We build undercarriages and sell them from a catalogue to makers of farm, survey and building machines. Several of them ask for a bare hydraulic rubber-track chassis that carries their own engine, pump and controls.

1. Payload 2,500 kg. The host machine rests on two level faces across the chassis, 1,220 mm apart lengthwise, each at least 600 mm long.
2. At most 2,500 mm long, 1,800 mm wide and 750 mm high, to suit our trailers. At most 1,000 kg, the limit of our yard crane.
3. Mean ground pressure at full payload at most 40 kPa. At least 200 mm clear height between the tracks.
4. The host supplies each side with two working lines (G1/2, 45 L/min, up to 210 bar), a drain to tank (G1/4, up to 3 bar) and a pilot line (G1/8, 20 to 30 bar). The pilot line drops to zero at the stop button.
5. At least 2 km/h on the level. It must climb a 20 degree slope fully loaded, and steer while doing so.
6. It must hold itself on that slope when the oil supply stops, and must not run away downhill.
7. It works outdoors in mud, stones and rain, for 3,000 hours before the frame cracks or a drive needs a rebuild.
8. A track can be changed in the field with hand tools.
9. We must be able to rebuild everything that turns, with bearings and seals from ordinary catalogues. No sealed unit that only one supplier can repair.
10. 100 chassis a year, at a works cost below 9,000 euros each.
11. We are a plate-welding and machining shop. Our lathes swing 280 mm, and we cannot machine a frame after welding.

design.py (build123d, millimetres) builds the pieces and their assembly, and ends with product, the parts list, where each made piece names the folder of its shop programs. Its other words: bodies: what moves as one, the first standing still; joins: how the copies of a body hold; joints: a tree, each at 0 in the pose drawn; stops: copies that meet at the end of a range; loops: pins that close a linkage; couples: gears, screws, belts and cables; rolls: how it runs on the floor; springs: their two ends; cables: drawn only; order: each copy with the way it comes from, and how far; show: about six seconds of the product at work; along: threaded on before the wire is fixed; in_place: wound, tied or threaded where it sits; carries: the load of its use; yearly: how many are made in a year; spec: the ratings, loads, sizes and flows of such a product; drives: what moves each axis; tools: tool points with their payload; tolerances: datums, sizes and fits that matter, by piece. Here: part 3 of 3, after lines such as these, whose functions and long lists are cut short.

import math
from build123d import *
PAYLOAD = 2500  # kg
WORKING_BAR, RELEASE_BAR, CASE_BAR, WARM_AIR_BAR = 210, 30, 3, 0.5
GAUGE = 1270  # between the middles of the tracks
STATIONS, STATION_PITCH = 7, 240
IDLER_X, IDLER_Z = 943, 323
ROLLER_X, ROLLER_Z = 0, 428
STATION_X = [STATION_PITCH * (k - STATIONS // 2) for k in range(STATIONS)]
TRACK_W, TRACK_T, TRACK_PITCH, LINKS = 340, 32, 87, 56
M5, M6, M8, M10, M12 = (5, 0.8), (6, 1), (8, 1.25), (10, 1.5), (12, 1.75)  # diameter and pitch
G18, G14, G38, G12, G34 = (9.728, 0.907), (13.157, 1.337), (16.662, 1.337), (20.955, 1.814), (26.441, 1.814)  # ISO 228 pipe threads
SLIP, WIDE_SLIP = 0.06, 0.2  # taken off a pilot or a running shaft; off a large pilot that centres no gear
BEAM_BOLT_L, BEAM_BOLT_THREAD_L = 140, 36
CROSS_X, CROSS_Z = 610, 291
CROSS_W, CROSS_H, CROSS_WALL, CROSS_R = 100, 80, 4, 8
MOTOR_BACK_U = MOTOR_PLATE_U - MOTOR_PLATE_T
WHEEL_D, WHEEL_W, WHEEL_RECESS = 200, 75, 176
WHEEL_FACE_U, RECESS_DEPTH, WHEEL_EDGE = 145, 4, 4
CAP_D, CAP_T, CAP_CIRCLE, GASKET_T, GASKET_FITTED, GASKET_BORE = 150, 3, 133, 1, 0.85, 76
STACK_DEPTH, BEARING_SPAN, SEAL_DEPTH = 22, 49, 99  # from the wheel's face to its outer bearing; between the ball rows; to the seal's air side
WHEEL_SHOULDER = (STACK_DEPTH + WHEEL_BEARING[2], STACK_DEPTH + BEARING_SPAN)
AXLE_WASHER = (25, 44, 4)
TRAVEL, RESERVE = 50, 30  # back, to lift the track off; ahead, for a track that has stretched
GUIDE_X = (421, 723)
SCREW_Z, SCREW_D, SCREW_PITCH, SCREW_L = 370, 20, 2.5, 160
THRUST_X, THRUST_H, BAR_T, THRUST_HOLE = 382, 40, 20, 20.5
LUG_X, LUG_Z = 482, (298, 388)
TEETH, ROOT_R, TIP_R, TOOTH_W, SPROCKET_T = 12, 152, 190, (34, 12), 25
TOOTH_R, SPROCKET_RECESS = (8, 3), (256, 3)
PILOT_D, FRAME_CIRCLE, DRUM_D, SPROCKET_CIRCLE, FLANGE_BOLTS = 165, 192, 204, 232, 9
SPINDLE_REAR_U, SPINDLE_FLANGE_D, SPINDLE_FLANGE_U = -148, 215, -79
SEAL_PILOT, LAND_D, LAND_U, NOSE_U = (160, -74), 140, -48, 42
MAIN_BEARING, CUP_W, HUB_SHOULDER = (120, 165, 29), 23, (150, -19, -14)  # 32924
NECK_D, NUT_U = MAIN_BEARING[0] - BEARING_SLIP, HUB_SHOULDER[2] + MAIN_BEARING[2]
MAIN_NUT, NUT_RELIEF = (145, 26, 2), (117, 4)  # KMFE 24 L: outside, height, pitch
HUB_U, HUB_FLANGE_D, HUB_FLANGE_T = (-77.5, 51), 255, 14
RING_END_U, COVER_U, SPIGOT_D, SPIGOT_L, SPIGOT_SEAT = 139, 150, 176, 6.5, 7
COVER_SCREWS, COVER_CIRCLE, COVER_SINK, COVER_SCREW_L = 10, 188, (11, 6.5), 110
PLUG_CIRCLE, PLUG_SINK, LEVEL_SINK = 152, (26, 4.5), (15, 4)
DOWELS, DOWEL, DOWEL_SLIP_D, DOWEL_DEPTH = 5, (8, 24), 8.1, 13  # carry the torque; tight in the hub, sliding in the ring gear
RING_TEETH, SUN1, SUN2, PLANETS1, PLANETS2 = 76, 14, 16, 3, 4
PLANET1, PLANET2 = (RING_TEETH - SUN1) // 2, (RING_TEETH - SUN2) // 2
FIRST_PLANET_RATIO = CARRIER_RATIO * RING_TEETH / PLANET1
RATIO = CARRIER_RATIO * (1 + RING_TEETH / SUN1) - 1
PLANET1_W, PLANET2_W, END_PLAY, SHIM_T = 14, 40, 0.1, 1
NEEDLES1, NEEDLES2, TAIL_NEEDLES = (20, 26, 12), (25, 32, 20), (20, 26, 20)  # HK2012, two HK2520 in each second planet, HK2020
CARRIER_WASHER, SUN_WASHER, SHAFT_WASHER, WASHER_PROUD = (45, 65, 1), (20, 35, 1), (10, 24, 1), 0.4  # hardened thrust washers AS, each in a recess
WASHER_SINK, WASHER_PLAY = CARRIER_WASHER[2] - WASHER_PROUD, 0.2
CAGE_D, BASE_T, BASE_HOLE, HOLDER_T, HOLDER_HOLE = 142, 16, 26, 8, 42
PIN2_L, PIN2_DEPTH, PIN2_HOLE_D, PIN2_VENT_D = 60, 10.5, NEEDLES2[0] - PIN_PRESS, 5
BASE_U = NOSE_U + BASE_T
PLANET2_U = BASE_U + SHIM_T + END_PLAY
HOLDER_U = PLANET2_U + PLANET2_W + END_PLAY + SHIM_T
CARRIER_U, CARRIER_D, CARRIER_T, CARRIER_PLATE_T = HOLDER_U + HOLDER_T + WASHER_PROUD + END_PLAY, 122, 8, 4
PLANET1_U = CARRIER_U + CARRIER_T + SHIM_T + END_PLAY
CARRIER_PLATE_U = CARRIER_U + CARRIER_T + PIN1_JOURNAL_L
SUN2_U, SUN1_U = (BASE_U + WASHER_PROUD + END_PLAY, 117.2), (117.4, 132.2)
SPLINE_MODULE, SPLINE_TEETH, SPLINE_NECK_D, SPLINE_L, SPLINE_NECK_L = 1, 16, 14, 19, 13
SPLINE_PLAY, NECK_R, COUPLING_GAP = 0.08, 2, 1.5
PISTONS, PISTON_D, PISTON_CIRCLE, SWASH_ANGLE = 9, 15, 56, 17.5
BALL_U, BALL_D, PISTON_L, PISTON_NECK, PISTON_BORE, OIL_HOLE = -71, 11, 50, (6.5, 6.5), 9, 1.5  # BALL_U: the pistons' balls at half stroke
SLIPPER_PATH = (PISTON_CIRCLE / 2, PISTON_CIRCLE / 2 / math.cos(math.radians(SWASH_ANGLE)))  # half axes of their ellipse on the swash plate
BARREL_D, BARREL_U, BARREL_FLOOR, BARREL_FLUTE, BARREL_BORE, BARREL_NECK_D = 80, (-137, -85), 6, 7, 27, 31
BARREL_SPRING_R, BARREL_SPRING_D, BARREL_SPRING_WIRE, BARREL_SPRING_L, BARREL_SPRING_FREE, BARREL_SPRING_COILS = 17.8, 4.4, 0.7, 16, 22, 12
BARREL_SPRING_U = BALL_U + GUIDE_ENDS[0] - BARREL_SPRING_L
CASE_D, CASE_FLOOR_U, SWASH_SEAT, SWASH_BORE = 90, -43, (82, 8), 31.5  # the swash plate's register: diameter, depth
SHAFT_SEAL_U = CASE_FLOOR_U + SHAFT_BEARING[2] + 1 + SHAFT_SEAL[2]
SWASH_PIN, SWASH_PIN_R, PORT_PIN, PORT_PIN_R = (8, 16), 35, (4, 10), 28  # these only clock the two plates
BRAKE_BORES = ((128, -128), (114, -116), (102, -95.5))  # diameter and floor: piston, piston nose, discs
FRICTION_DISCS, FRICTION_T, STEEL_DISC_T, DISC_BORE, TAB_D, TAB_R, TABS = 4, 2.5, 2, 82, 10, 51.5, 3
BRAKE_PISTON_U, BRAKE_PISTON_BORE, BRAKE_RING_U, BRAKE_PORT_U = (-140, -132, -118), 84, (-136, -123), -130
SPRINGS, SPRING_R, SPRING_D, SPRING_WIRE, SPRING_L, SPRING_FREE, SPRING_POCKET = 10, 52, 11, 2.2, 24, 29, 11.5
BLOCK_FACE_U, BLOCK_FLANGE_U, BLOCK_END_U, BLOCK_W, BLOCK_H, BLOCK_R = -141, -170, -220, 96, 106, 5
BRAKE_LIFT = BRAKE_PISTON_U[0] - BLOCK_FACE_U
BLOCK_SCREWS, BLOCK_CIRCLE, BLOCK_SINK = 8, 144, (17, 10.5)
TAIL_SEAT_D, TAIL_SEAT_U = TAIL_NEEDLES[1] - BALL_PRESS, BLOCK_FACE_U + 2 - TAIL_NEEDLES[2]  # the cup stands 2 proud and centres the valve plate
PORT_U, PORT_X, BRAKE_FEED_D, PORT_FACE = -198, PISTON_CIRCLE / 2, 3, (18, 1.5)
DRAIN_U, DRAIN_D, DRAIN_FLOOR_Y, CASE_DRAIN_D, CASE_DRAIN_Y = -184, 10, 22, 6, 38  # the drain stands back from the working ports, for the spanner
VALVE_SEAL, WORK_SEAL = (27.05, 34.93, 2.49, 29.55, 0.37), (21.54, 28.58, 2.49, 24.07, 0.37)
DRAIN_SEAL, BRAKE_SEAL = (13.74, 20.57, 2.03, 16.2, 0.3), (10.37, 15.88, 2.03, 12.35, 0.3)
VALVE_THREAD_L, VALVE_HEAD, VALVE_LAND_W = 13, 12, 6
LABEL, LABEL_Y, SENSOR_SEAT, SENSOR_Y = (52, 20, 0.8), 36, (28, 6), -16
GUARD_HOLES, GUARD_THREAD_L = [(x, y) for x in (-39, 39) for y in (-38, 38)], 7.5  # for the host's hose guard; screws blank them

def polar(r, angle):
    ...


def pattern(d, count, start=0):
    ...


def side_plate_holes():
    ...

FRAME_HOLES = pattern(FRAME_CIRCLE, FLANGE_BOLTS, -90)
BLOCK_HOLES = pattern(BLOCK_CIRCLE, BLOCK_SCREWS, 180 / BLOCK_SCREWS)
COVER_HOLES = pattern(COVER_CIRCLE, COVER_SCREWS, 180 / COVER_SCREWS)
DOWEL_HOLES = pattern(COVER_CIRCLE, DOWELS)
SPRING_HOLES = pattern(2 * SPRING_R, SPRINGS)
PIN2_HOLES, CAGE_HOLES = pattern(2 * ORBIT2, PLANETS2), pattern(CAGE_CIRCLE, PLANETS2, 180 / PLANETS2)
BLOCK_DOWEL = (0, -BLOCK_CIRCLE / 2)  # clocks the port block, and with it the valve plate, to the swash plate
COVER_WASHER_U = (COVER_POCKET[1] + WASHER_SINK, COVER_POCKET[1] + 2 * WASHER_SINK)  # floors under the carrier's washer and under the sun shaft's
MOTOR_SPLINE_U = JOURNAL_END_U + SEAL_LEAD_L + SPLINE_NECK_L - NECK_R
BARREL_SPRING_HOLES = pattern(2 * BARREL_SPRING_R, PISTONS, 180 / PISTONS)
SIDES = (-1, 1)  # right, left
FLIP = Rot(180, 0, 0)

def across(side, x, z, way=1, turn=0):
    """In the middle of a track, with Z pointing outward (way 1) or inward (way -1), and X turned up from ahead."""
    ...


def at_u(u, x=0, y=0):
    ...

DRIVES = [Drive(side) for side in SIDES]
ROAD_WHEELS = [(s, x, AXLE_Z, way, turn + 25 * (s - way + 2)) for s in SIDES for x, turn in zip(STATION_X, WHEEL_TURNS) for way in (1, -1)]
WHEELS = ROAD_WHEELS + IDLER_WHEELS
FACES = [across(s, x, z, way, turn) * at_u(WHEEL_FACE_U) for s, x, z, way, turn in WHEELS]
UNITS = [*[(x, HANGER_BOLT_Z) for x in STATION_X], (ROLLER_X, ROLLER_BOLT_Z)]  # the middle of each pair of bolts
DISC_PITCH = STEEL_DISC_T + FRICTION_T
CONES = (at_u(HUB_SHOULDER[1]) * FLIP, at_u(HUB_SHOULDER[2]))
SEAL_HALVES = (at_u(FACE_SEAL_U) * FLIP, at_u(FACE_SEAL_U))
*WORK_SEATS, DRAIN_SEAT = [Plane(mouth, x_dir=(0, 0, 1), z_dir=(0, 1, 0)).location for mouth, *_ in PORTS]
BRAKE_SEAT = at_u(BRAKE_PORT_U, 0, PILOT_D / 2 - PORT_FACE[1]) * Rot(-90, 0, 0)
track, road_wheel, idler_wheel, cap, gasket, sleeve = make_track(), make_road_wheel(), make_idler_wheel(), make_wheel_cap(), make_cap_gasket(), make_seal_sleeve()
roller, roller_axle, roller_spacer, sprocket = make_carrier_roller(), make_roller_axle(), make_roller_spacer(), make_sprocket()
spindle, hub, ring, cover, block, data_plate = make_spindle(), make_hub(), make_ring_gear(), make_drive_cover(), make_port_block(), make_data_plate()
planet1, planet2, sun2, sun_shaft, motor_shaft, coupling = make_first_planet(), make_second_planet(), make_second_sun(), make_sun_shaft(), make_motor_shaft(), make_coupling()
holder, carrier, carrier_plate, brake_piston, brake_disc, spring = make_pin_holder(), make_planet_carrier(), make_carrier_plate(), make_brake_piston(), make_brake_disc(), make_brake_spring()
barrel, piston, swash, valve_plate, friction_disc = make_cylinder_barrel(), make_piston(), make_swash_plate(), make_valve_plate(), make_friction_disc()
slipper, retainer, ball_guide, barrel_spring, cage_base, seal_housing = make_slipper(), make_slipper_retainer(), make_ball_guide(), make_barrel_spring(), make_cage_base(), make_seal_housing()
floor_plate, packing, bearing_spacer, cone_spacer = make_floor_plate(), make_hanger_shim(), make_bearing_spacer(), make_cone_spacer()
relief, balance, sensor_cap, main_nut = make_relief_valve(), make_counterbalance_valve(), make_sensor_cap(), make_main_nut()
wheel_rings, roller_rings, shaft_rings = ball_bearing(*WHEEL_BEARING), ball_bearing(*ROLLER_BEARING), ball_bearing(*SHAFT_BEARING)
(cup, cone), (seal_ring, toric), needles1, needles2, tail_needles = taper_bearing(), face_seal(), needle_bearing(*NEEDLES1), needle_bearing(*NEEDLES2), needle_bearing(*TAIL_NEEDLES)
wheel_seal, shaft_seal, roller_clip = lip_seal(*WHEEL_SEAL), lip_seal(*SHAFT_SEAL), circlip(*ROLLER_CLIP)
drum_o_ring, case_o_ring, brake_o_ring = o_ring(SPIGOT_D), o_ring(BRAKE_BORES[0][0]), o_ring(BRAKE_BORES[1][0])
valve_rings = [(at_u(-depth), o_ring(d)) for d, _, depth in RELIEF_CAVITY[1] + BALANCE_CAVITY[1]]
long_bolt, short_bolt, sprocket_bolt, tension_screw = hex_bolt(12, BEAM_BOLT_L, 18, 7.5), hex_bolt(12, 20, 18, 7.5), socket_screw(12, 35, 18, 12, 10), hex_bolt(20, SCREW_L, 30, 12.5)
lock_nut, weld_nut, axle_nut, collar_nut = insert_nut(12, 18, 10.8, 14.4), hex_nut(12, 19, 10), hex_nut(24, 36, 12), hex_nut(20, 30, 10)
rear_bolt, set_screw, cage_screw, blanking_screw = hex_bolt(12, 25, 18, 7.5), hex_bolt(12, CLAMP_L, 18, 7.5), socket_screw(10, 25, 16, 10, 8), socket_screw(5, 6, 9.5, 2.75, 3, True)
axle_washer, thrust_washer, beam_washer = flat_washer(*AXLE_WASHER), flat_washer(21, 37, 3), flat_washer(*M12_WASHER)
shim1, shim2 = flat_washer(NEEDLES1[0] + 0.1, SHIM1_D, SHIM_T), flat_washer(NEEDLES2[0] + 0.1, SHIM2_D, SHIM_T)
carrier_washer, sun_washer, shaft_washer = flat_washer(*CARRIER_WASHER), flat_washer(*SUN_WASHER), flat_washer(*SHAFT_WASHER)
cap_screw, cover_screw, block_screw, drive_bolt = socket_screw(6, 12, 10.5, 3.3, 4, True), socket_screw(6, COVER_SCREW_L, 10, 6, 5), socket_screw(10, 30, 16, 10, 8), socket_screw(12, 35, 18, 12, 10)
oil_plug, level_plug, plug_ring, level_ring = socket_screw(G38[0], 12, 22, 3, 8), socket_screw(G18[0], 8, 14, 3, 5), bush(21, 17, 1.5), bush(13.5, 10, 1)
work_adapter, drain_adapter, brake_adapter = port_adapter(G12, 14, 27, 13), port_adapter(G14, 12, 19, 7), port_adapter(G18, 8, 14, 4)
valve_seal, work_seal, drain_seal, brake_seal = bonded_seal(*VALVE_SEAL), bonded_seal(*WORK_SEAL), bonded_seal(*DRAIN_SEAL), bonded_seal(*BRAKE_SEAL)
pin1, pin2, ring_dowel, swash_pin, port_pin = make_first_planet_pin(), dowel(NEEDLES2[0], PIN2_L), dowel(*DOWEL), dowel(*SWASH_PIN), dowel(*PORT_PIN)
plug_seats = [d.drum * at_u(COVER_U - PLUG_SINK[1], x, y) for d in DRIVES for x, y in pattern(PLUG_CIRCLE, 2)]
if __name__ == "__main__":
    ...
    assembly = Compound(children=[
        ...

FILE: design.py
        *[at * at_u(-WHEEL_SHOULDER[1]) * bearing_spacer for at in FACES],  # Bearing spacer
        *[at * at_u(-STACK_DEPTH) * axle_washer for at in FACES],  # Axle washer
        *[at * at_u(AXLE_WASHER[2] - STACK_DEPTH) * axle_nut for at in FACES],  # Axle nut, thread lock
        *[at * at_u(-RECESS_DEPTH) * gasket for at in FACES],  # Cap gasket
        *[at * at_u(GASKET_FITTED - RECESS_DEPTH) * cap for at in FACES],  # Wheel cap
        *[at * at_u(GASKET_FITTED - RECESS_DEPTH + CAP_T, x, y) * cap_screw for at in FACES for x, y in pattern(CAP_CIRCLE, 3)],  # Cap screw, thread lock
        *[d.fixed * spindle for d in DRIVES],  # Spindle
        *[d.fixed * at_u(MOTOR_BACK_U, x, y) * FLIP * drive_bolt for d in DRIVES for x, y in FRAME_HOLES],  # Drive bolt
        *[d.fixed * at_u(SHAFT_SEAL_U) * FLIP * shaft_seal for d in DRIVES],  # Motor shaft seal
        *[d.rotor * at_u(CASE_FLOOR_U) * shaft_rings[0] for d in DRIVES],  # Motor bearing inner ring
        *[d.fixed * at_u(CASE_FLOOR_U) * shaft_rings[1] for d in DRIVES],  # Motor bearing outer ring
        *[d.rotor * motor_shaft for d in DRIVES],  # Motor shaft
        *[d.fixed * at_u(CASE_FLOOR_U - SWASH_PIN[1] / 2, 0, SWASH_PIN_R) * swash_pin for d in DRIVES],  # Swash plate pin
        *[d.fixed * swash for d in DRIVES],  # Swash plate
        *[d.rotor * barrel for d in DRIVES],  # Cylinder barrel
        *[at * piston for d in DRIVES for at in d.pistons],  # Piston
        *[at * slipper for d in DRIVES for at in d.slippers],  # Slipper
        *[d.retainer * retainer for d in DRIVES],  # Slipper retainer
        *[d.rotor * at_u(BALL_U) * ball_guide for d in DRIVES],  # Ball guide
        *[d.rotor * at_u(BARREL_SPRING_U, x, y) * barrel_spring for d in DRIVES for x, y in BARREL_SPRING_HOLES],  # Barrel spring
        *[d.fixed * valve_plate for d in DRIVES],  # Valve plate
        *[d.fixed * at_u(BLOCK_FACE_U + 2.5 - PORT_PIN[1], 0, PORT_PIN_R) * port_pin for d in DRIVES],  # Valve plate pin
        *[d.fixed * at_u(BRAKE_BORES[2][1] - STEEL_DISC_T - k * DISC_PITCH) * brake_disc for d in DRIVES for k in range(FRICTION_DISCS + 1)],  # Brake disc
        *[d.rotor * at_u(BRAKE_BORES[2][1] - (k + 1) * DISC_PITCH) * friction_disc for d in DRIVES for k in range(FRICTION_DISCS)],  # Friction disc
        *[d.fixed * brake_piston for d in DRIVES],  # Brake piston
        *[d.fixed * at_u(u) * case_o_ring for d in DRIVES for u in (BRAKE_RING_U[0], (SPINDLE_REAR_U + BLOCK_FACE_U) / 2)],  # Case O-ring
        *[d.fixed * at_u(BRAKE_RING_U[1]) * brake_o_ring for d in DRIVES],  # Brake O-ring
        *[d.fixed * at_u(BRAKE_PISTON_U[0] - SPRING_L, x, y) * spring for d in DRIVES for x, y in SPRING_HOLES],  # Brake spring
        *[d.fixed * block for d in DRIVES],  # Port block
        *[d.fixed * at_u(TAIL_SEAT_U) * tail_needles[0] for d in DRIVES],  # Tail bearing cup
        *[d.rotor * at_u(TAIL_SEAT_U) * tail_needles[1] for d in DRIVES],  # Tail bearing needles
        *[d.fixed * at_u(BLOCK_FLANGE_U + BLOCK_SINK[1], x, y) * FLIP * block_screw for d in DRIVES for x, y in BLOCK_HOLES],  # Block screw
        *[d.fixed * at_u(SPINDLE_REAR_U - DOWEL[1] / 2, *BLOCK_DOWEL) * ring_dowel for d in DRIVES],  # Block dowel
        *[d.relief * relief for d in DRIVES],  # Relief valve
        *[d.relief * work_seal[0] for d in DRIVES],  # Relief valve seal ring
        *[d.relief * work_seal[1] for d in DRIVES],  # Relief valve seal lip
        *[d.relief * valve_rings[0][0] * valve_rings[0][1] for d in DRIVES],  # Relief valve O-ring
        *[d.balance * balance for d in DRIVES],  # Counterbalance valve
        *[d.balance * valve_seal[0] for d in DRIVES],  # Counterbalance seal ring
        *[d.balance * valve_seal[1] for d in DRIVES],  # Counterbalance seal lip
        *[d.balance * valve_rings[1][0] * valve_rings[1][1] for d in DRIVES],  # Counterbalance outer O-ring
        *[d.balance * valve_rings[2][0] * valve_rings[2][1] for d in DRIVES],  # Counterbalance middle O-ring
        *[d.balance * valve_rings[3][0] * valve_rings[3][1] for d in DRIVES],  # Counterbalance inner O-ring
        *[d.fixed * at * work_seal[0] for d in DRIVES for at in WORK_SEATS],  # Working port seal ring
        *[d.fixed * at * work_seal[1] for d in DRIVES for at in WORK_SEATS],  # Working port seal lip
        *[d.fixed * at * at_u(WORK_SEAL[2]) * work_adapter for d in DRIVES for at in WORK_SEATS],  # Working port adapter
        *[d.fixed * DRAIN_SEAT * drain_seal[0] for d in DRIVES],  # Drain seal ring
        *[d.fixed * DRAIN_SEAT * drain_seal[1] for d in DRIVES],  # Drain seal lip
        *[d.fixed * DRAIN_SEAT * at_u(DRAIN_SEAL[2]) * drain_adapter for d in DRIVES],  # Drain adapter
        *[d.fixed * BRAKE_SEAT * brake_seal[0] for d in DRIVES],  # Brake port seal ring
        *[d.fixed * BRAKE_SEAT * brake_seal[1] for d in DRIVES],  # Brake port seal lip
        *[d.fixed * BRAKE_SEAT * at_u(BRAKE_SEAL[2]) * brake_adapter for d in DRIVES],  # Brake adapter
        *[d.fixed * at_u(BLOCK_END_U, 0, LABEL_Y) * FLIP * data_plate for d in DRIVES],  # Data plate
        *[d.fixed * at_u(BLOCK_END_U, 0, SENSOR_Y) * FLIP * sensor_cap for d in DRIVES],  # Sensor seat cap
        *[d.fixed * at_u(BLOCK_END_U, x, y) * FLIP * blanking_screw for d in DRIVES for x, y in GUARD_HOLES],  # Blanking screw
        *[d.fixed * seal_housing for d in DRIVES],  # Seal housing
        *[d.fixed * SEAL_HALVES[0] * seal_ring for d in DRIVES],  # Face seal fixed ring
        *[d.drum * SEAL_HALVES[1] * seal_ring for d in DRIVES],  # Face seal turning ring
        *[d.fixed * at * toric for d in DRIVES for at in SEAL_HALVES],  # Face seal O-ring
        *[d.fixed * at * cone for d in DRIVES for at in CONES],  # Main bearing cone
        *[d.fixed * at_u(HUB_SHOULDER[1]) * cone_spacer for d in DRIVES],  # Cone spacer
        *[d.drum * at * cup for d in DRIVES for at in CONES],  # Main bearing cup
        *[d.drum * hub for d in DRIVES],  # Hub
        *[d.fixed * at_u(NUT_U) * main_nut for d in DRIVES],  # Main bearing nut
        *[d.fixed * cage_base for d in DRIVES],  # Cage base

        *[at * at_u(BASE_U - PIN2_DEPTH) * pin2 for d in DRIVES for at in d.second],  # Second planet pin
        *[at * at_u(PLANET2_U) * planet2 for d in DRIVES for at in d.second],  # Second planet
        *[at * at_u(PLANET2_U + k * NEEDLES2[2]) * needles2[0] for d in DRIVES for at in d.second for k in (0, 1)],  # Second planet bearing cup
        *[at * at_u(PLANET2_U + k * NEEDLES2[2]) * needles2[1] for d in DRIVES for at in d.second for k in (0, 1)],  # Second planet bearing needles
        *[at * at_u(u) * shim2 for d in DRIVES for u in (BASE_U, HOLDER_U - SHIM_T) for at in d.second],  # Second planet washer
        *[d.fixed * holder for d in DRIVES],  # Pin holder
        *[d.fixed * at_u(NOSE_U + BLOCK_SINK[1], x, y) * FLIP * cage_screw for d in DRIVES for x, y in CAGE_HOLES],  # Cage screw
        *[d.fixed * at_u(BASE_U - WASHER_SINK) * sun_washer for d in DRIVES],  # Sun thrust washer
        *[d.fixed * at_u(u) * carrier_washer for d in DRIVES for u in (HOLDER_U + HOLDER_T - WASHER_SINK, COVER_WASHER_U[0] - CARRIER_WASHER[2])],  # Carrier thrust washer
        *[d.drum * at_u(COVER_WASHER_U[1] - SHAFT_WASHER[2]) * shaft_washer for d in DRIVES],  # Shaft thrust washer
        *[d.rotor * at_u(MOTOR_SPLINE_U - SPLINE_NECK_L + COUPLING_GAP) * coupling for d in DRIVES],  # Coupling
        *[d.carrier * at_u(SUN2_U[0]) * sun2 for d in DRIVES],  # Second sun
        *[d.carrier * at_u(CARRIER_U) * carrier for d in DRIVES],  # Planet carrier
        *[at * at_u(CARRIER_U + CARRIER_T) * pin1 for d in DRIVES for at in d.first],  # First planet pin
        *[at * at_u(PLANET1_U) * planet1 for d in DRIVES for at in d.first],  # First planet
        *[at * at_u(PLANET1_U + 1) * needles1[0] for d in DRIVES for at in d.first],  # First planet bearing cup
        *[at * at_u(PLANET1_U + 1) * needles1[1] for d in DRIVES for at in d.first],  # First planet bearing needles
        *[at * at_u(u) * shim1 for d in DRIVES for u in (CARRIER_U + CARRIER_T, CARRIER_PLATE_U - SHIM_T) for at in d.first],  # First planet washer
        *[d.carrier * at_u(CARRIER_PLATE_U) * carrier_plate for d in DRIVES],  # Carrier plate
        *[d.rotor * sun_shaft for d in DRIVES],  # Sun shaft
        *[d.drum * at_u(HUB_U[1] - DOWEL[1] / 2, x, y) * ring_dowel for d in DRIVES for x, y in DOWEL_HOLES],  # Ring gear dowel
        *[d.drum * at_u(u) * drum_o_ring for d in DRIVES for u in (HUB_U[1] + SPIGOT_L / 2, RING_END_U - SPIGOT_L / 2)],  # Drum O-ring
        *[d.drum * ring for d in DRIVES],  # Ring gear
        *[d.drum * cover for d in DRIVES],  # Drive cover
        *[d.drum * at_u(COVER_U - COVER_SINK[1], x, y) * cover_screw for d in DRIVES for x, y in COVER_HOLES],  # Cover screw
        *[at * plug_ring for at in plug_seats],  # Plug sealing ring
        *[at * at_u(1.5) * oil_plug for at in plug_seats],  # Oil plug
        *[d.drum * at_u(COVER_U - LEVEL_SINK[1]) * level_ring for d in DRIVES],  # Level sealing ring
        *[d.drum * at_u(COVER_U - LEVEL_SINK[1] + 1) * level_plug for d in DRIVES],  # Level plug
        *[d.sprocket * sprocket for d in DRIVES],  # Sprocket
        *[d.sprocket * at_u(SPROCKET_T / 2 - SPROCKET_RECESS[1], x, y) * sprocket_bolt for d in DRIVES for x, y in pattern(SPROCKET_CIRCLE, FLANGE_BOLTS)],  # Sprocket bolt
        *[Pos(0, s * GAUGE / 2, 0) * track for s in SIDES],  # Track
    ])


# ================================================================ the product
def of(name, unit, count=1):
    """The copies of a piece in the unit of that number (a side, a wheel), where each unit has so many."""
    return [f"{name}-{unit * count + k + 1}" for k in range(count)]


def one(name, unit, count=1, k=0):
    return of(name, unit, count)[k]


def put(copies, way, travel, back=False):
    return {"put": copies if isinstance(copies, list) else [copies], "from": [-v if back else v for v in way], "travel": travel}


def first(copy):
    return {"put": [copy]}


def group(name, *steps):
    return {"group": name, "steps": list(steps)}


def hinge(name, on, at):
    return {"name": name, "type": "hinge", "on": on, "moves": name, "at": list(at.position), "axis": [0, 1, 0]}


def made(material, finish, *names):
    return {name: {"folder": name.lower().replace(" ", "_"), "material": material, "finish": finish} for name in names}


def bought(what, *names, **more):
    return {name: {"bought": what, **more} for name in names}


def needle_unit(sizes, name, cup, needles):
    what = "drawn cup needle bearing HK{0}{2}, {0} x {1} x {2}".format(*sizes)
    return {**bought(what, f"{name} cup", grams=cup, material="case-hardened sheet steel", finish=STEEL),
            **bought(what, f"{name} needles", grams=needles, material="bearing steel 100Cr6 needles in a steel cage", finish=STEEL)}


def seal_unit(pipe, sizes, name, ring, lip):
    what = "bonded seal G {}, {} x {} x {}, nitrile, 400 bar".format(pipe, *sizes)
    return {**bought(what, f"{name} ring", grams=ring, material="zinc steel", finish="zinc steel"), **bought(what, f"{name} lip", grams=lip, **NITRILE)}


def thread(size, z0, z1, male=True):
    return {"male": male, "d": size[0], "pitch": size[1], "from": [0, 0, z0], "to": [0, 0, z1]}


BLACK, DULL, RED, STEEL, DARK = "#101113 paint", "#2b2c2e paint", "#96372e paint", "bright steel", "blackened steel"
GROUND = {"material": "bearing steel 100Cr6", "finish": "ground steel"}
NITRILE = {"material": "rubber NBR", "finish": "black rubber"}
ROTARY_GROUP = "axial piston hydraulic motor rotary group, 28 mL/rev, 210 bar, 94 N m"
WHEEL_BALLS, ROLLER_BALLS = "ball bearing 6207-2RS, 35 x 72 x 17, sealed and greased", "ball bearing 6204-2RS, 20 x 47 x 14, sealed and greased"
pieces = {
    **made("structural steel S355", BLACK, "Outer side plate", "Inner side plate", "Beam web", "Thrust plate", "Rear end plate", "Front end plate", "Cross sleeve",
           "Rear cross member", "Front cross member", "Motor plate", "Gusset", "Upright", "Lower rib", "Upper rib", "Hanger plate", "Roller plate",
           "Fork plate", "Fork lug", "Fork tie", "Fork boss", "Floor plate", "Bolt spacer"),
    **made("structural steel S355", DARK, "Guide sleeve"),
    **made("galvanised steel DX51D", "zinc steel", "Hanger shim"),
    **made("mild steel S235", DARK, "Roller spacer"),
    **made("mild steel S235", STEEL, "Bearing spacer"),
    **made("structural steel S355", RED, "Seal housing"),
    **made("mild steel S235", DULL, "Wheel cap"),
    **made("rubber NBR", "black rubber", "Cap gasket"),
    **made("ductile iron", DULL, "Road wheel", "Idler wheel", "Carrier roller"),
    **made("alloy steel 42CrMo4", DARK, "Wheel axle", "Idler axle", "Roller axle"),
    **made("steel C45", DARK, "Seal sleeve"),
    **made("steel C45", BLACK, "Sprocket"),
    **made("ductile iron", RED, "Spindle", "Hub", "Drive cover", "Port block"),
    **made("alloy steel 42CrMo4", RED, "Ring gear"),
    **made("case-hardening steel 16MnCr5", STEEL, "First planet", "Second planet", "Second sun", "Sun shaft", "Motor shaft", "First planet pin"),
    **made("alloy steel 42CrMo4", STEEL, "Coupling"),
    **made("steel C45", STEEL, "Planet carrier", "Carrier plate", "Cage base", "Pin holder", "Cone spacer", "Brake piston", "Brake disc"),
    **made("spring steel", DARK, "Brake spring", "Barrel spring"),
    **made("aluminium 5052-H32", "aluminium", "Data plate"),
    **bought(f"endless rubber track belt {TRACK_W} x {TRACK_PITCH} x {LINKS}, with steel cores and cords", "Track", material="rubber NR", finish="#3b3f46 rubber", grams=112000),
    **bought(ROTARY_GROUP, "Cylinder barrel", grams=1200, **GROUND), **bought(ROTARY_GROUP, "Piston", grams=46, **GROUND),
    **bought(ROTARY_GROUP, "Slipper", grams=14, material="phosphor bronze", finish="bronze"),
    **bought(ROTARY_GROUP, "Slipper retainer", grams=30, **GROUND), **bought(ROTARY_GROUP, "Ball guide", grams=40, **GROUND),
    **bought(ROTARY_GROUP, "Swash plate", grams=600, **GROUND), **bought(ROTARY_GROUP, "Valve plate", grams=75, material="phosphor bronze", finish="bronze"),
    **bought("wet brake friction disc 100 x 80 x 2.5, grooved sintered lining", "Friction disc", grams=55, material="sintered bronze", finish="bronze"),
    **bought("cross-port relief valve cartridge G1/2, 230 bar, both ways", "Relief valve", grams=140, material="steel C45", finish=RED, threads=[thread(G12, 0, 2 - VALVE_THREAD_L)]),
    **bought("dual counterbalance valve cartridge G3/4 with check valves, 60 L/min, 350 bar", "Counterbalance valve", grams=220, material="steel C45", finish=RED,
             threads=[thread(G34, 0, 2 - VALVE_THREAD_L)]),
    **seal_unit("1/2", WORK_SEAL, "Relief valve seal", 3.62, 0.282), **seal_unit("3/4", VALVE_SEAL, "Counterbalance seal", 5.3, 0.35),
    **bought("ORING 12x2", "Relief valve O-ring"), **bought("ORING 18x2", "Counterbalance outer O-ring"),
    **bought("ORING 16x2", "Counterbalance middle O-ring"), **bought("ORING 14x2", "Counterbalance inner O-ring"),
    **bought("hydraulic adapter G1/2 x G1/2, 60 degree cone", "Working port adapter", grams=70, material="steel C45", finish=RED, threads=[thread(G12, 0, -14)]),
    **bought("hydraulic adapter G1/4 x G1/4, 60 degree cone", "Drain adapter", grams=30, material="steel C45", finish=RED, threads=[thread(G14, 0, -12)]),
    **bought("hydraulic adapter G1/8 x G1/8, 60 degree cone", "Brake adapter", grams=16, material="steel C45", finish=RED, threads=[thread(G18, 0, -8)]),
    **seal_unit("1/2", WORK_SEAL, "Working port seal", 3.62, 0.282), **seal_unit("1/4", DRAIN_SEAL, "Drain seal", 2, 0.147), **seal_unit("1/8", BRAKE_SEAL, "Brake port seal", 1.24, 0.09),
    **bought("screw plug DIN908 G3/8, steel, hexagon socket 8", "Oil plug", grams=25, material="mild steel S235", finish=RED, threads=[thread(G38, 0, -12)]),
    **bought("screw plug DIN908 G1/8, steel, hexagon socket 5", "Level plug", grams=7, material="mild steel S235", finish=RED, threads=[thread(G18, 0, -8)]),
    **bought("flat sealing ring DIN 7603 17 x 21 x 1.5, copper", "Plug sealing ring", grams=1.6, material="copper", finish="copper"),
    **bought("flat sealing ring DIN 7603 10 x 13.5 x 1, copper", "Level sealing ring", grams=0.6, material="copper", finish="copper"),
    **bought("ribbed push-in cap 28", "Sensor seat cap", grams=3, material="TPE", finish="white plastic"),
    **bought(WHEEL_BALLS, "Wheel bearing inner ring", grams=90, **GROUND), **bought(WHEEL_BALLS, "Wheel bearing outer ring", grams=200, **GROUND),
    **bought(ROLLER_BALLS, "Roller bearing inner ring", grams=30, **GROUND), **bought(ROLLER_BALLS, "Roller bearing outer ring", grams=80, **GROUND),
    **bought("BEARING 6205", "Motor bearing inner ring", "Motor bearing outer ring"),
    **bought("taper roller bearing 32924, 120 x 165 x 29", "Main bearing cup", grams=560, **GROUND), **bought("taper roller bearing 32924, 120 x 165 x 29", "Main bearing cone", grams=1200, **GROUND),
    **needle_unit(NEEDLES1, "First planet bearing", 7.7, 6.3), **needle_unit(NEEDLES2, "Second planet bearing", 18, 15), **needle_unit(TAIL_NEEDLES, "Tail bearing", 13.2, 10.8),
    **bought("floating mechanical face seal 144 x 164 x 24", "Face seal fixed ring", "Face seal turning ring", grams=270, material="cast iron", finish="ground steel"),
    **bought("O-ring 153.5 x 8.3 of the face seal, nbr", "Face seal O-ring", grams=33, **NITRILE),
    **bought("rotary shaft seal 45 x 72 x 8, type AS, nbr", "Wheel seal", grams=35, **NITRILE), **bought("rotary shaft pressure seal 20 x 35 x 6, nbr, 10 bar", "Motor shaft seal", grams=10, **NITRILE),
    **bought("ORING 172x2", "Drum O-ring"), **bought("ORING 124x2", "Case O-ring"), **bought("ORING 110x2", "Brake O-ring"),
    **bought("bore circlip DIN 472 47 x 1.75, groove 49.5 x 1.85", "Roller circlip", grams=7, material="spring steel", finish=DARK),
    **bought("bearing locknut with locking screw KMFE 24 L, M120x2", "Main bearing nut", grams=1000, material="steel C45", finish=STEEL, threads=[thread((MAIN_BEARING[0], MAIN_NUT[2]), 0, MAIN_NUT[1], False)]),
    **bought("hardened dowel pin 25 m6 x 60, steel, ISO 8734", "Second planet pin", grams=230, **GROUND),
    **bought("shim ring 20 x 28 x 1, steel, DIN 988", "First planet washer", grams=2.4, material="spring steel", finish=STEEL),
    **bought("shim ring 25 x 35 x 1, steel, DIN 988", "Second planet washer", grams=3.7, material="spring steel", finish=STEEL),
    **bought("hardened thrust washer AS 4565, 45 x 65 x 1", "Carrier thrust washer", grams=13, **GROUND), **bought("hardened thrust washer AS 2035, 20 x 35 x 1", "Sun thrust washer", grams=5, **GROUND),
    **bought("hardened thrust washer AS 1024, 10 x 24 x 1", "Shaft thrust washer", grams=3, **GROUND),
    **bought("hexagon weld nut DIN 929 M12", "Weld nut", grams=14, material="mild steel S235", finish=BLACK, threads=[thread((12, 1.75), 0, 10, False)]),
    **bought("ISO2338 8x24", "Ring gear dowel", "Block dowel"), **bought("ISO2338 8x16", "Swash plate pin"), **bought("ISO2338 4x10", "Valve plate pin"),
    **bought("hexagon bolt ISO 4014 M12 x 140, class 10.9", "Beam bolt", grams=141, material="bolt steel 23MnB4", finish=DARK, threads=[thread(M12, BEAM_BOLT_THREAD_L - BEAM_BOLT_L, -BEAM_BOLT_L)]),
    **bought("ISO7089 M12", "Beam washer", finish=DARK), **bought("ISO7040 M12", "Beam nut", "Roller nut", finish=DARK),
    **bought("ISO4017 M12x20", "Front end bolt", finish=DARK), **bought("ISO4017 M12x25", "Rear end bolt", "Gauge set screw", finish=DARK),
    **bought("ISO4017 M20x160", "Tension screw", finish=DARK), **bought("ISO4035 M20", "Collar nut", "Jam nut", finish=DARK), **bought("ISO7089 M20", "Thrust washer", finish=DARK),
    **bought("ISO4035 M24x2", "Axle nut, thread lock"), **bought("ISO7089 M24", "Axle washer"), **bought("ISO7380 M6x12", "Cap screw, thread lock", finish="zinc steel"),
    **bought("ISO4762 M6x110", "Cover screw", finish=RED), **bought("ISO4762 M10x30", "Block screw", finish=RED), **bought("ISO7380 M5x6", "Blanking screw", finish=RED),
    **bought("ISO4762 M12x35", "Drive bolt", "Sprocket bolt", finish=DARK), **bought("ISO4762 M10x25", "Cage screw", finish=DARK),
}
pieces["Fork lug"]["threads"] = [{"male": False, "d": SCREW_D, "pitch": SCREW_PITCH, "from": [0, SCREW_Z - LUG_Z[0], 0], "to": [0, SCREW_Z - LUG_Z[0], BAR_T]}]

NAMES = ("right", "left")
X, Y, Z = [1, 0, 0], [0, 1, 0], [0, 0, 1]
bodies, joints, joins, couples, loops, stops, springs, drives = {"frame": []}, [], [], [], [], [], [], []
weld_steps, gear_steps, wheel_steps, drive_steps = [], [], [], []

for n, (side, name, drive) in enumerate(zip(SIDES, NAMES, DRIVES)):
    out = [0, side, 0]

    def c(piece, count=1, k=0):
        return one(piece, n, count, k)

    def cs(*names, count=1):
        return [copy for piece in names for copy in of(piece, n, count)]

    # ---- side frame, MAG welded over a jig that keeps the trough 84 to 84.3 wide
    # The seams are fillets, but for bevel welds under the thrust plate and plug welds under the sleeves
    # The rear cross member is welded all round the mouth of each sleeve, which shuts the gap; the plug welds hold its ends.
    # The seam along the front edge of each rear end plate has its toe on the side plate ground smooth
    # The end bolts and the gauge set screws hold the parts in place for welding; the welds carry the load.
    joins += [[c(a), c(b), "weld"] for a, b in (
        ("Beam web", "Inner side plate"), ("Beam web", "Outer side plate"), ("Thrust plate", "Inner side plate"), ("Thrust plate", "Outer side plate"), ("Thrust plate", "Beam web"),
        ("Rear end plate", "Inner side plate"), ("Cross sleeve", "Rear end plate"), ("Motor plate", "Cross sleeve"), ("Gusset", "Motor plate"), ("Gusset", "Cross sleeve"),
        ("Lower rib", "Motor plate"), ("Lower rib", "Gusset"), ("Upper rib", "Motor plate"), ("Upper rib", "Gusset"), ("Front end plate", "Inner side plate"))]
    joins += [[upright, c(piece), "weld"] for upright in cs("Upright", count=2) for piece in ("Motor plate", "Cross sleeve")]
    joins += [[nut, c("Cross sleeve"), "weld"] for nut in cs("Weld nut", count=2)]
    joins += [[plate, c(piece), "weld"] for plate in cs("Floor plate", count=STATIONS - 1) for piece in ("Inner side plate", "Outer side plate")]
    joins += [["Rear cross member-1", c("Cross sleeve"), "weld"], ["Front cross member-1", c("Front end plate"), "weld"]]
    weld_steps += [
        group(f"{name} drive bracket", first(c("Cross sleeve")), put(cs("Weld nut", count=2), Z, 20), put(c("Motor plate"), Z, 80), put(cs("Upright", count=2), Z, 180),
              put(c("Gusset"), Z, 180), put(c("Upper rib"), out, 120, True), put(c("Lower rib"), out, 120, True), put(c("Rear end plate"), out, 30)),
        group(f"{name} side frame", first(c("Inner side plate")), put(c("Beam web"), out, 100), put(c("Outer side plate"), out, 30), put(c("Thrust plate"), Z, 70),
              put(f"@{name} drive bracket", out, 60, True), put(cs("Rear end bolt", count=4), out, 30), put(cs("Floor plate", count=STATIONS - 1), Z, 20, True))]

    # ---- axles, carrier roller and tensioner
    holes = len(side_plate_holes())
    spacers = of("Bolt spacer", n, holes - 2)

    def bolted(pair, head):
        """Two bolts with their washers and lock nuts; head: 1 if they go in from the outside."""
        washers, bolts = of("Beam washer", n * holes // 2 + pair, 4), [of(piece, n * holes // 2 + pair, 2) for piece in ("Beam bolt", "Beam nut")]
        return [put(washers[::2], out, 10, head < 0), put(bolts[0], out, BEAM_BOLT_L + 10, head < 0), put(washers[1::2], out, 35, head > 0), put(bolts[1], out, 35, head > 0)]

    # Each axle is welded in between its two hangers by their spacers. The unit is lifted against the web, shimmed and bolted.
    for k in range(STATIONS):
        hangers, pair = of("Hanger plate", n * STATIONS + k, 2), spacers[2 * k:2 * k + 2]
        joins += [[spacer_, plate, "weld"] for spacer_ in pair for plate in hangers]
        gear_steps += [group(f"{name} axle {k + 1}", first(hangers[1]), put([c("Wheel axle", STATIONS, k), *pair], out, 120), put(hangers[0], out, 120)),
                       put(f"@{name} axle {k + 1}", Z, 50, True), put(of("Hanger shim", n * len(UNITS) + k, 2), Z, 40, True), *bolted(k, -1)]
    roller, fork, screw = f"{name} carrier roller", f"{name} fork", f"{name} tension screw"
    bodies[roller] = cs("Carrier roller", "Roller circlip") + cs("Roller bearing outer ring", count=2)
    bodies[fork] = cs("Fork plate", count=2) + cs("Fork lug", "Fork tie", "Fork boss", "Idler axle")
    # The jam nut is backed off by hand before the screw is turned, and run up to the lug again after
    bodies[screw] = cs("Tension screw", "Thrust washer", "Jam nut") + cs("Collar nut", count=2)
    # The slots give 80 in all. The range ends where a new track is taut; with the jam nut backed off, the last 30 take up stretch
    joints += [hinge(roller, "frame", across(side, ROLLER_X, ROLLER_Z)),
               {"name": screw, "type": "hinge", "on": "frame", "moves": screw, "at": [THRUST_X, side * GAUGE / 2, SCREW_Z], "axis": X,
                "range": [0, 360 * TRAVEL / SCREW_PITCH]},
               {"name": fork, "type": "slide", "on": "frame", "moves": fork, "at": [GUIDE_X[1], side * GAUGE / 2, IDLER_Z], "axis": X, "range": [-TRAVEL, 0]}]
    couples += [{"follows": fork, "drive": screw, "ratio": -SCREW_PITCH / 360, "between": [c("Fork lug"), c("Tension screw")]},
                {"follows": roller, "drive": f"{name} sprocket", "between": [c("Carrier roller"), c("Sprocket")], "belt": c("Track")}]
    stops += [{"joint": fork, "at": -TRAVEL, "between": [c("Fork plate", 2), c("Guide sleeve", 2)]},
              {"joint": fork, "at": 0, "between": [c("Fork lug"), c("Jam nut")]}]
    # The circlip is closed with pliers and let go in its groove
    joins += [[ring, c("Carrier roller"), "press"] for ring in cs("Roller bearing outer ring", count=2)] + [[c("Roller circlip"), c("Carrier roller"), "snap"]]
    joins += [[plate, c(piece), "weld"] for plate in cs("Fork plate", count=2) for piece in ("Fork lug", "Fork tie", "Fork boss")]
    joins += [[spacer_, c("Roller plate", 2, 1), "weld"] for spacer_ in spacers[-2:]]
    gear_steps += [
        group(f"{roller} plate", first(c("Roller plate", 2, 1)), put(spacers[-2:], out, 20)),
        group(roller, first(c("Carrier roller")), *[put([c("Roller bearing outer ring", 2, k), c("Roller bearing inner ring", 2, k)], out, 40) for k in (1, 0)],
              put(c("Roller circlip"), out, 10), put(c("Roller axle"), out, 80),
              *[put(c("Roller spacer", 2, k), out, 50, k) for k in (0, 1)], put(c("Roller plate", 2, 0), out, 50), put(f"@{roller} plate", out, 80, True),
              *[put(c("Roller nut", 2, k), out, 50, k) for k in (0, 1)]),
        put(f"@{roller}", Z, 60), put(cs("Hanger shim", count=2 * len(UNITS))[-2:], Z, 60), *bolted(STATIONS, -1),
        group(fork, first(c("Fork plate", 2, 1)), put(cs("Fork lug", "Fork tie", "Fork boss"), out, 60), put(c("Fork plate", 2, 0), out, 20),
              put(c("Idler axle"), out, 190), put(cs("Guide sleeve", count=2), out, 90)),
        put(f"@{fork}", X, 420), *bolted(STATIONS + 1, 1),
        put(c("Thrust washer"), Z, 50), put(c("Collar nut", 2, 0), Z, 50), put(c("Collar nut", 2, 1), Z, 50), put(c("Tension screw"), X, 170, True),
        put(c("Jam nut"), X, 50)]

    # ---- travel drive
    sprocket, rotor, carrier = f"{name} sprocket", f"{name} motor", f"{name} planet carrier"
    bodies[sprocket] = (cs("Hub", "Ring gear", "Drive cover", "Sprocket", "Face seal turning ring", "Level plug", "Level sealing ring", "Shaft thrust washer")
                        + [c("Face seal O-ring", 2, 1), c("Carrier thrust washer", 2, 1)]
                        + cs("Main bearing cup", "Drum O-ring", count=2) + cs("Ring gear dowel", count=DOWELS) + cs("Cover screw", count=COVER_SCREWS)
                        + cs("Sprocket bolt", count=FLANGE_BOLTS) + cs("Oil plug", "Plug sealing ring", count=2))
    bodies[rotor] = (cs("Motor shaft", "Cylinder barrel", "Ball guide", "Motor bearing inner ring", "Tail bearing needles", "Coupling", "Sun shaft")
                     + cs("Friction disc", count=FRICTION_DISCS) + cs("Barrel spring", count=PISTONS))
    bodies[carrier] = (cs("Second sun", "Planet carrier", "Carrier plate") + cs("First planet pin", "First planet bearing needles", count=PLANETS1)
                       + cs("First planet washer", count=2 * PLANETS1))
    joints += [hinge(body, "frame", drive.fixed) for body in (sprocket, rotor, carrier)]
    # 28 mL x 160 bar rated or 210 bar at most, 36 : 1, 85% efficient; 45 L/min.
    # At the rated torque the second sun's flanks bear 1,150 MPa (1,390 with load factors, of 1,500), and the second planets' bearings last 5,000 hours.
    drives += [{"joint": sprocket, "by": [c("Swash plate"), c("Cylinder barrel")], "rated": 2180, "peak": 2860, "speed": 245, "brake": True}]
    for stage, places, rows, on, ratio in (("Second", drive.second, 2, "frame", RING_TEETH / PLANET2), ("First", drive.first, 1, carrier, FIRST_PLANET_RATIO)):
        for k, at in enumerate(places):
            planet, gear_, cups = f"{name} {stage.lower()} planet {k + 1}", c(f"{stage} planet", len(places), k), of(f"{stage} planet bearing cup", n * len(places) + k, rows)
            bodies[planet] = [gear_, *cups]
            joints += [hinge(planet, on, at)]
            couples += [{"follows": planet, "drive": sprocket, "ratio": ratio, "between": [gear_, c("Ring gear")], **({"planet": True} if on == carrier else {})}]
            joins += [[cup_, gear_, "press"] for cup_ in cups]
            joins += [[c(f"{stage} planet pin", len(places), k), c(piece), "press"] for piece in (("Planet carrier", "Carrier plate") if on == carrier else ("Cage base", "Pin holder"))]
    couples += [{"follows": carrier, "drive": f"{name} second planet 1", "ratio": -PLANET2 / SUN2, "between": [c("Second sun"), c("Second planet", PLANETS2)]},
                {"follows": rotor, "drive": f"{name} first planet 1", "ratio": -RATIO / FIRST_PLANET_RATIO, "between": [c("Sun shaft"), c("First planet", PLANETS1)], "planet": True}]
    # The pistons' balls take the slippers round, and these the retainer, which rides on the ball guide, level with the swash plate. Each slipper circles in its hole.
    retainer_, normal = f"{name} retainer", list((drive.retainer * at_u(1)).position - drive.retainer.position)
    bodies[retainer_] = cs("Slipper retainer")
    joints += [{**hinge(retainer_, "frame", drive.retainer), "axis": [side * v for v in normal]}]
    couples += [{"follows": retainer_, "drive": rotor, "ratio": 1, "between": [c("Slipper", PISTONS), c("Piston", PISTONS)]}]
    for k, (at, stroke, hole) in enumerate(zip(drive.pistons, drive.strokes, pattern(sum(SLIPPER_PATH), PISTONS))):
        body, shoe, reach = f"{name} piston {k + 1}", f"{name} slipper {k + 1}", PISTON_CIRCLE / 2 * math.tan(math.radians(SWASH_ANGLE))
        bodies[body], bodies[shoe] = [c("Piston", PISTONS, k)], [c("Slipper", PISTONS, k)]
        joints += [{"name": body, "type": "slide", "on": rotor, "moves": body, "at": list(at.position), "axis": out, "range": [-reach - stroke, reach - stroke]},
                   {**hinge(shoe, retainer_, drive.retainer * Pos(*hole)), "axis": normal}]
        loops += [{"between": [body, shoe], "at": list(at.position), "type": "ball"}]
    springs += [{"copy": copy, "from": [rotor, list((drive.rotor * at_u(BARREL_SPRING_U, x, y)).position)],
                 "to": [rotor, list((drive.rotor * at_u(BARREL_SPRING_U + BARREL_SPRING_L, x, y)).position)]} for copy, (x, y) in zip(cs("Barrel spring", count=PISTONS), BARREL_SPRING_HOLES)]
    # the springs press the piston on the discs; release oil lifts it against the port block
    brake = f"{name} brake"
    bodies[brake] = [c("Brake piston"), c("Case O-ring", 2), c("Brake O-ring")]
    joints += [{"name": brake, "type": "slide", "on": "frame", "moves": brake, "at": list((drive.fixed * at_u(BRAKE_PORT_U)).position), "axis": out, "range": [-BRAKE_LIFT, 0]}]
    stops += [{"joint": brake, "at": 0, "between": [c("Brake piston"), c("Brake disc", FRICTION_DISCS + 1, -1)]}, {"joint": brake, "at": -BRAKE_LIFT, "between": [c("Brake piston"), c("Port block")]}]
    springs += [{"copy": copy, "from": ["frame", list((drive.fixed * at_u(BRAKE_PISTON_U[0] - SPRING_L, x, y)).position)],
                 "to": [brake, list((drive.fixed * at_u(BRAKE_PISTON_U[0], x, y)).position)]} for copy, (x, y) in zip(cs("Brake spring", count=SPRINGS), SPRING_HOLES)]
    joins += [[c(a), c(b), "press"] for a, b in (
        ("Motor shaft seal", "Spindle"), ("Motor bearing outer ring", "Spindle"), ("Motor bearing inner ring", "Motor shaft"), ("Swash plate pin", "Spindle"),
        ("Valve plate pin", "Port block"), ("Tail bearing cup", "Port block"), ("Sensor seat cap", "Port block"), ("Seal housing", "Spindle"), ("Block dowel", "Spindle"))]
    # each half of the face seal is held by the squeeze of its rubber ring
    joins += [[c("Face seal O-ring", 2, k), c(piece), "press"] for k, pair in enumerate((("Face seal fixed ring", "Seal housing"), ("Face seal turning ring", "Hub"))) for piece in pair]
    joins += [[copy, c("Hub"), "press"] for copy in cs("Main bearing cup", count=2) + cs("Ring gear dowel", count=DOWELS)]
    joins += [[c("Data plate"), c("Port block"), "glue"]]

    def planets(stage, count, rows):
        """Each planet takes its bearings on the bench, and goes on its pin between two washers."""
        return [put(cs(f"{stage} planet washer", count=2 * count)[:count], out, 55),
                *[step_ for k in range(count) for step_ in (
                    group(f"{name} {stage.lower()} planet {k + 1}", first(c(f"{stage} planet", count, k)),
                          *[put([c(f"{stage} planet bearing {part}", count * rows, k * rows + row) for part in ("cup", "needles")], out, 45) for row in range(rows)]),
                    put(f"@{name} {stage.lower()} planet {k + 1}", out, 55))],
                put(cs(f"{stage} planet washer", count=2 * count)[count:], out, 15)]

    discs = [copy for pair in zip(cs("Brake disc", count=FRICTION_DISCS + 1), cs("Friction disc", count=FRICTION_DISCS) + [None]) for copy in pair if copy]
    # The spline wears a thin fitting sleeve while it passes the shaft seal's lip; the thrust washers stick in their recesses with grease.
    drive_steps += [
        group(f"{name} motor shaft", first(c("Motor shaft")), put(cs("Motor bearing inner ring", "Motor bearing outer ring"), out, 65)),
        group(f"{name} barrel", first(c("Cylinder barrel")), put(cs("Barrel spring", count=PISTONS), out, 35), put(c("Ball guide"), out, 20),
              put(cs("Piston", "Slipper", count=PISTONS) + cs("Slipper retainer"), out, 60)),
        group(f"{name} brake piston", first(c("Brake piston")), put(c("Case O-ring", 2), out, 10, True), put(c("Brake O-ring"), out, 12)),
        group(f"{name} port block", first(c("Port block")), put(cs("Tail bearing cup", "Tail bearing needles"), out, 25), put(c("Valve plate pin"), out, 12),
              put(c("Valve plate"), out, 10), put(c("Case O-ring", 2, 1), out, 12), put(cs("Brake spring", count=SPRINGS), out, 30)),
        *[group(f"{name} {half} seal half", first(c(f"Face seal {half} ring")), put(c("Face seal O-ring", 2, k), out, 12, not k)) for k, half in enumerate(("fixed", "turning"))],
        group(f"{name} hub", first(c("Hub")), put(c("Main bearing cup", 2, 0), out, 65, True), put(c("Main bearing cup", 2, 1), out, 75), put(c("Main bearing cone", 2, 0), out, 65, True),
              put(f"@{name} turning seal half", out, 35, True), put(cs("Ring gear dowel", count=DOWELS), out, 15), put(c("Drum O-ring", 2), out, 10)),
        group(f"{name} cage", first(c("Cage base")), put(cs("Second planet pin", count=PLANETS2), out, 15), put(c("Sun thrust washer"), out, 55), *planets("Second", PLANETS2, 2),
              put(c("Pin holder"), out, 55), put(cs("Cage screw", count=PLANETS2), out, 45, True), put(c("Carrier thrust washer", 2), out, 10)),
        group(carrier, first(c("Planet carrier")), put(c("Second sun"), out, 15, True), put(cs("First planet pin", count=PLANETS1), out, 15), *planets("First", PLANETS1, 1),
              put(c("Carrier plate"), out, 10)),
        group(f"{name} cover", first(c("Drive cover")), put([c("Drum O-ring", 2, 1), c("Carrier thrust washer", 2, 1), c("Shaft thrust washer")], out, 10, True)),
        group(f"{name} travel drive", first(c("Spindle")), put(c("Motor shaft seal"), out, 135, True), put(cs("Swash plate pin", "Block dowel"), out, 120, True),
              put(f"@{name} motor shaft", out, 175, True), put(c("Swash plate"), out, 125, True), put(f"@{name} barrel", out, 115, True),
              *[put(disc, out, 65, True) for disc in discs], put(f"@{name} brake piston", out, 50, True), put(f"@{name} port block", out, 30, True),
              put(cs("Block screw", count=BLOCK_SCREWS), out, 70, True), put(cs("Data plate", "Sensor seat cap") + cs("Blanking screw", count=4), out, 10, True),
              put(c("Seal housing"), out, 130), put(f"@{name} fixed seal half", out, 120), put(f"@{name} hub", out, 130), put(c("Cone spacer"), out, 85), put(c("Main bearing cone", 2, 1), out, 80),
              put(c("Main bearing nut"), out, 50), put(c("Coupling"), out, 80), put(f"@{name} cage", out, 30), put(c("Ring gear"), out, 65), put(f"@{carrier}", out, 85),
              put(c("Sun shaft"), out, 125), put(f"@{name} cover", out, 15), put(cs("Cover screw", count=COVER_SCREWS), out, 120),
              put(cs("Plug sealing ring", count=2) + cs("Level sealing ring"), out, 10), put(cs("Oil plug", count=2) + cs("Level plug"), out, 20)),
        # The drive bolts and the sprocket bolts go in with thread lock.
        put(f"@{name} travel drive", out, 400), put(cs("Drive bolt", count=FLANGE_BOLTS), out, 280, True),
        put(c("Sprocket"), out, 170), put(cs("Sprocket bolt", count=FLANGE_BOLTS), out, 180)]
    beside, above = (list((drive.fixed * Pos(*way)).position - drive.fixed.position) for way in ((1, 0), (0, 1)))
    drive_steps += [group(f"{name} relief valve", first(c("Relief valve")), put(cs("Relief valve seal ring", "Relief valve seal lip"), beside, 60, True),
                          put(c("Relief valve O-ring"), beside, 12, True)),
                    group(f"{name} counterbalance valve", first(c("Counterbalance valve")), put(cs("Counterbalance seal ring", "Counterbalance seal lip"), beside, 90),
                          *[put(c(f"Counterbalance {place} O-ring"), beside, 60) for place in ("outer", "middle", "inner")]),
                    put(f"@{name} relief valve", beside, 60), put(f"@{name} counterbalance valve", beside, 90, True),
                    *[put([c(f"{seal} {part}", count, k) for part in ("ring", "lip")], above, 10)
                      for seal, count in (("Working port seal", 2), ("Drain seal", 1), ("Brake port seal", 1)) for k in range(count)],
                    put(cs("Working port adapter", count=2), above, 20), put(cs("Drain adapter", "Brake adapter"), above, 30)]

for n, ((side, x, z, way, _), face) in enumerate(zip(WHEELS, FACES)):
    name, out, idler = NAMES[side > 0], [0, side * way, 0], n >= len(ROAD_WHEELS)
    copy = one("Idler wheel", n - len(ROAD_WHEELS)) if idler else one("Road wheel", n)
    body = f"{name} {'outer' if way > 0 else 'inner'} " + ("idler" if idler else f"wheel {STATION_X.index(x) + 1}")
    outer, inner = of("Wheel bearing outer ring", n, 2), of("Wheel bearing inner ring", n, 2)
    bodies[body] = [copy, *outer, *of("Cap screw, thread lock", n, 3), *[one(piece, n) for piece in ("Wheel seal", "Cap gasket", "Wheel cap")]]
    if idler:
        bodies[f"{name} fork"] += inner + [one(piece, n) for piece in ("Seal sleeve", "Bearing spacer", "Axle washer", "Axle nut, thread lock")]
    joints += [hinge(body, f"{name} fork" if idler else "frame", face * at_u(-WHEEL_W / 2))]
    couples += [{"follows": body, "drive": f"{name} sprocket", "between": [copy, one("Sprocket", side > 0)], "belt": one("Track", side > 0)}]
    joins += [[ring, copy, "press"] for ring in (*outer, one("Wheel seal", n))]
    wheel_steps += [group(body, first(copy), put([outer[0], inner[0]], out, 35, True), put(one("Wheel seal", n), out, 15, True), put(one("Bearing spacer", n), out, 75),
                          put([outer[1], inner[1]], out, 45)),
                    put(one("Seal sleeve", n), out, 105), put(f"@{body}", out, 100),
                    *[put(one(piece, n), out, 25) for piece in ("Axle washer", "Axle nut, thread lock", "Cap gasket", "Wheel cap")], put(of("Cap screw, thread lock", n, 3), out, 25)]

frame_steps = [*weld_steps, group("front cross member", first("Front cross member-1"), put("Front end plate-1", Y, 20, True), put("Front end plate-2", Y, 20)),
               first("@right side frame"), put("Rear cross member-1", Y, 200), put("@front cross member", Y, 30), put(of("Front end bolt", 0, 2), Y, 25),
               put("@left side frame", Y, 200), put(of("Front end bolt", 1, 2), Y, 25, True), put(of("Gauge set screw", 0, 4), Z, 25)]


def oil_way(drive, bar, mouth, end, bore_d):
    return {"of": "hydraulic oil", "bar": bar, "in": list((drive.fixed * Pos(*mouth)).position), "out": list((drive.fixed * Pos(*end)).position), "bore": bore_d}


# In each drive: ports A and B to their kidneys in the valve plate, the release port to the brake piston, and the drain to the motor case.
MOUTH_Y, KIDNEY_U = BLOCK_H / 2 + 10, (BLOCK_FACE_U + BARREL_U[0]) / 2

flows = [way for drive in DRIVES for way in (
    *[oil_way(drive, WORKING_BAR, (x, MOUTH_Y, PORT_U), (x, 0, KIDNEY_U), 8) for x in (-PORT_X, PORT_X)],
    oil_way(drive, RELEASE_BAR, (0, PILOT_D / 2 + 10, BRAKE_PORT_U), (0, BRAKE_BORES[0][0] / 2 - 3, BRAKE_PORT_U), 2),
    oil_way(drive, CASE_BAR, (0, MOUTH_Y, DRAIN_U), (0, CASE_DRAIN_Y + 1, KIDNEY_U), 4))]
# The wheel hubs and the gear cases hold only grease, splash oil and their own warm air.
pressures = [{"in": copy, "bar": bar} for piece, count, bar in (
    ("Wheel cap", len(WHEELS), WARM_AIR_BAR), ("Drive cover", 2, WARM_AIR_BAR), ("Port block", 2, WORKING_BAR), ("Brake piston", 2, RELEASE_BAR)) for copy in of(piece, 0, count)]

# The five dowels share the drum's torque only if their holes in hub and ring gear line up; so it is with the four pins of the cage.
tolerances = {piece: {"datums": [[*polar(COVER_CIRCLE / 2, 30), HUB_U[1]], [*polar(register / 2, 30), HUB_U[1] + 1]],
                      "features": [{"at": [x, y, HUB_U[1] + way * DOWEL_DEPTH / 2], "size": "H7", "position": 0.03} for x, y in DOWEL_HOLES]}
              for piece, register, way in (("Hub", SPIGOT_D - SLIP, -1), ("Ring gear", SPIGOT_D, 1))}
tolerances |= {piece: {"datums": [[*polar(CAGE_D / 2 - 2, 45), BASE_U], [*polar(CAGE_D / 2, 45), BASE_U + way * 2]],
                       "features": [{"at": [x, y, u], "size": "H7", "position": 0.03} for x, y in PIN2_HOLES]}
               for piece, u, way in (("Cage base", BASE_U - PIN2_DEPTH / 2, -1), ("Pin holder", HOLDER_U + HOLDER_T / 2, 1))}

product = {
    "name": "Hydraulic rubber-track crawler chassis",
    "yearly": 100,
    "pieces": pieces,
    "bodies": bodies,
    "joins": joins,
    "joints": joints,
    "stops": stops,
    "couples": couples,
    "loops": loops,
    "springs": springs,
    "drives": drives,
    "rolls": {"along": X, "wheels": []},
    # The host machine, 2.5 t, stands on both cross members.
    "tools": [{"on": copy, "at": [x, 0, CROSS_Z + CROSS_H / 2], "payload_kg": PAYLOAD / 2} for copy, x in (("Front cross member-1", CROSS_X), ("Rear cross member-1", -CROSS_X))],
    "carries": [{"on": ["Front cross member-1", "Rear cross member-1"], "newtons": 9.81 * PAYLOAD}],
    # Supply: oil from the host machine, no electrics, so every line ends at a drive's own port.
    # Each side: working lines A and B, 210 bar, 45 L/min, at the two G1/2 adapters, through the counterbalance valve, with the relief valve behind it;
    # case drain to tank at the G1/4 adapter; brake release, 20 to 30 bar, at the G1/8 adapter.
    # The host brings the hoses and the travel valves.
    # Its stop button centres the travel valves and dumps the release line: the springs then apply both brakes.
    "cables": [],
    # The tracks are endless: each is levered on from the side with its idler drawn back and the outer idler wheel slid off, and then tensioned
    "order": [*frame_steps, *gear_steps, *wheel_steps, *drive_steps, *[{"put": [track_], "in_place": "wound"} for track_ in of("Track", 0, 2)]],
    "show": [{"move": {"right brake": -BRAKE_LIFT, "left brake": -BRAKE_LIFT}, "seconds": 0.2},
             {"move": {"roll": TEETH * TRACK_PITCH, "right sprocket": 360, "left sprocket": 360}, "seconds": 2.5},
             {"move": {"roll": 0, "right sprocket": 0, "left sprocket": 0}, "seconds": 2.5},
             {"move": {"right sprocket": 120, "left sprocket": -120}, "seconds": 1},  # against each other, to steer
             {"move": {"right brake": 0, "left brake": 0}, "seconds": 0.2}],
    "spec": {"grams": 775000, "size": [2250, 1610, None], "use": "vehicle, outdoor", "flows": flows, "loads": pressures},
    "tolerances": tolerances,
}
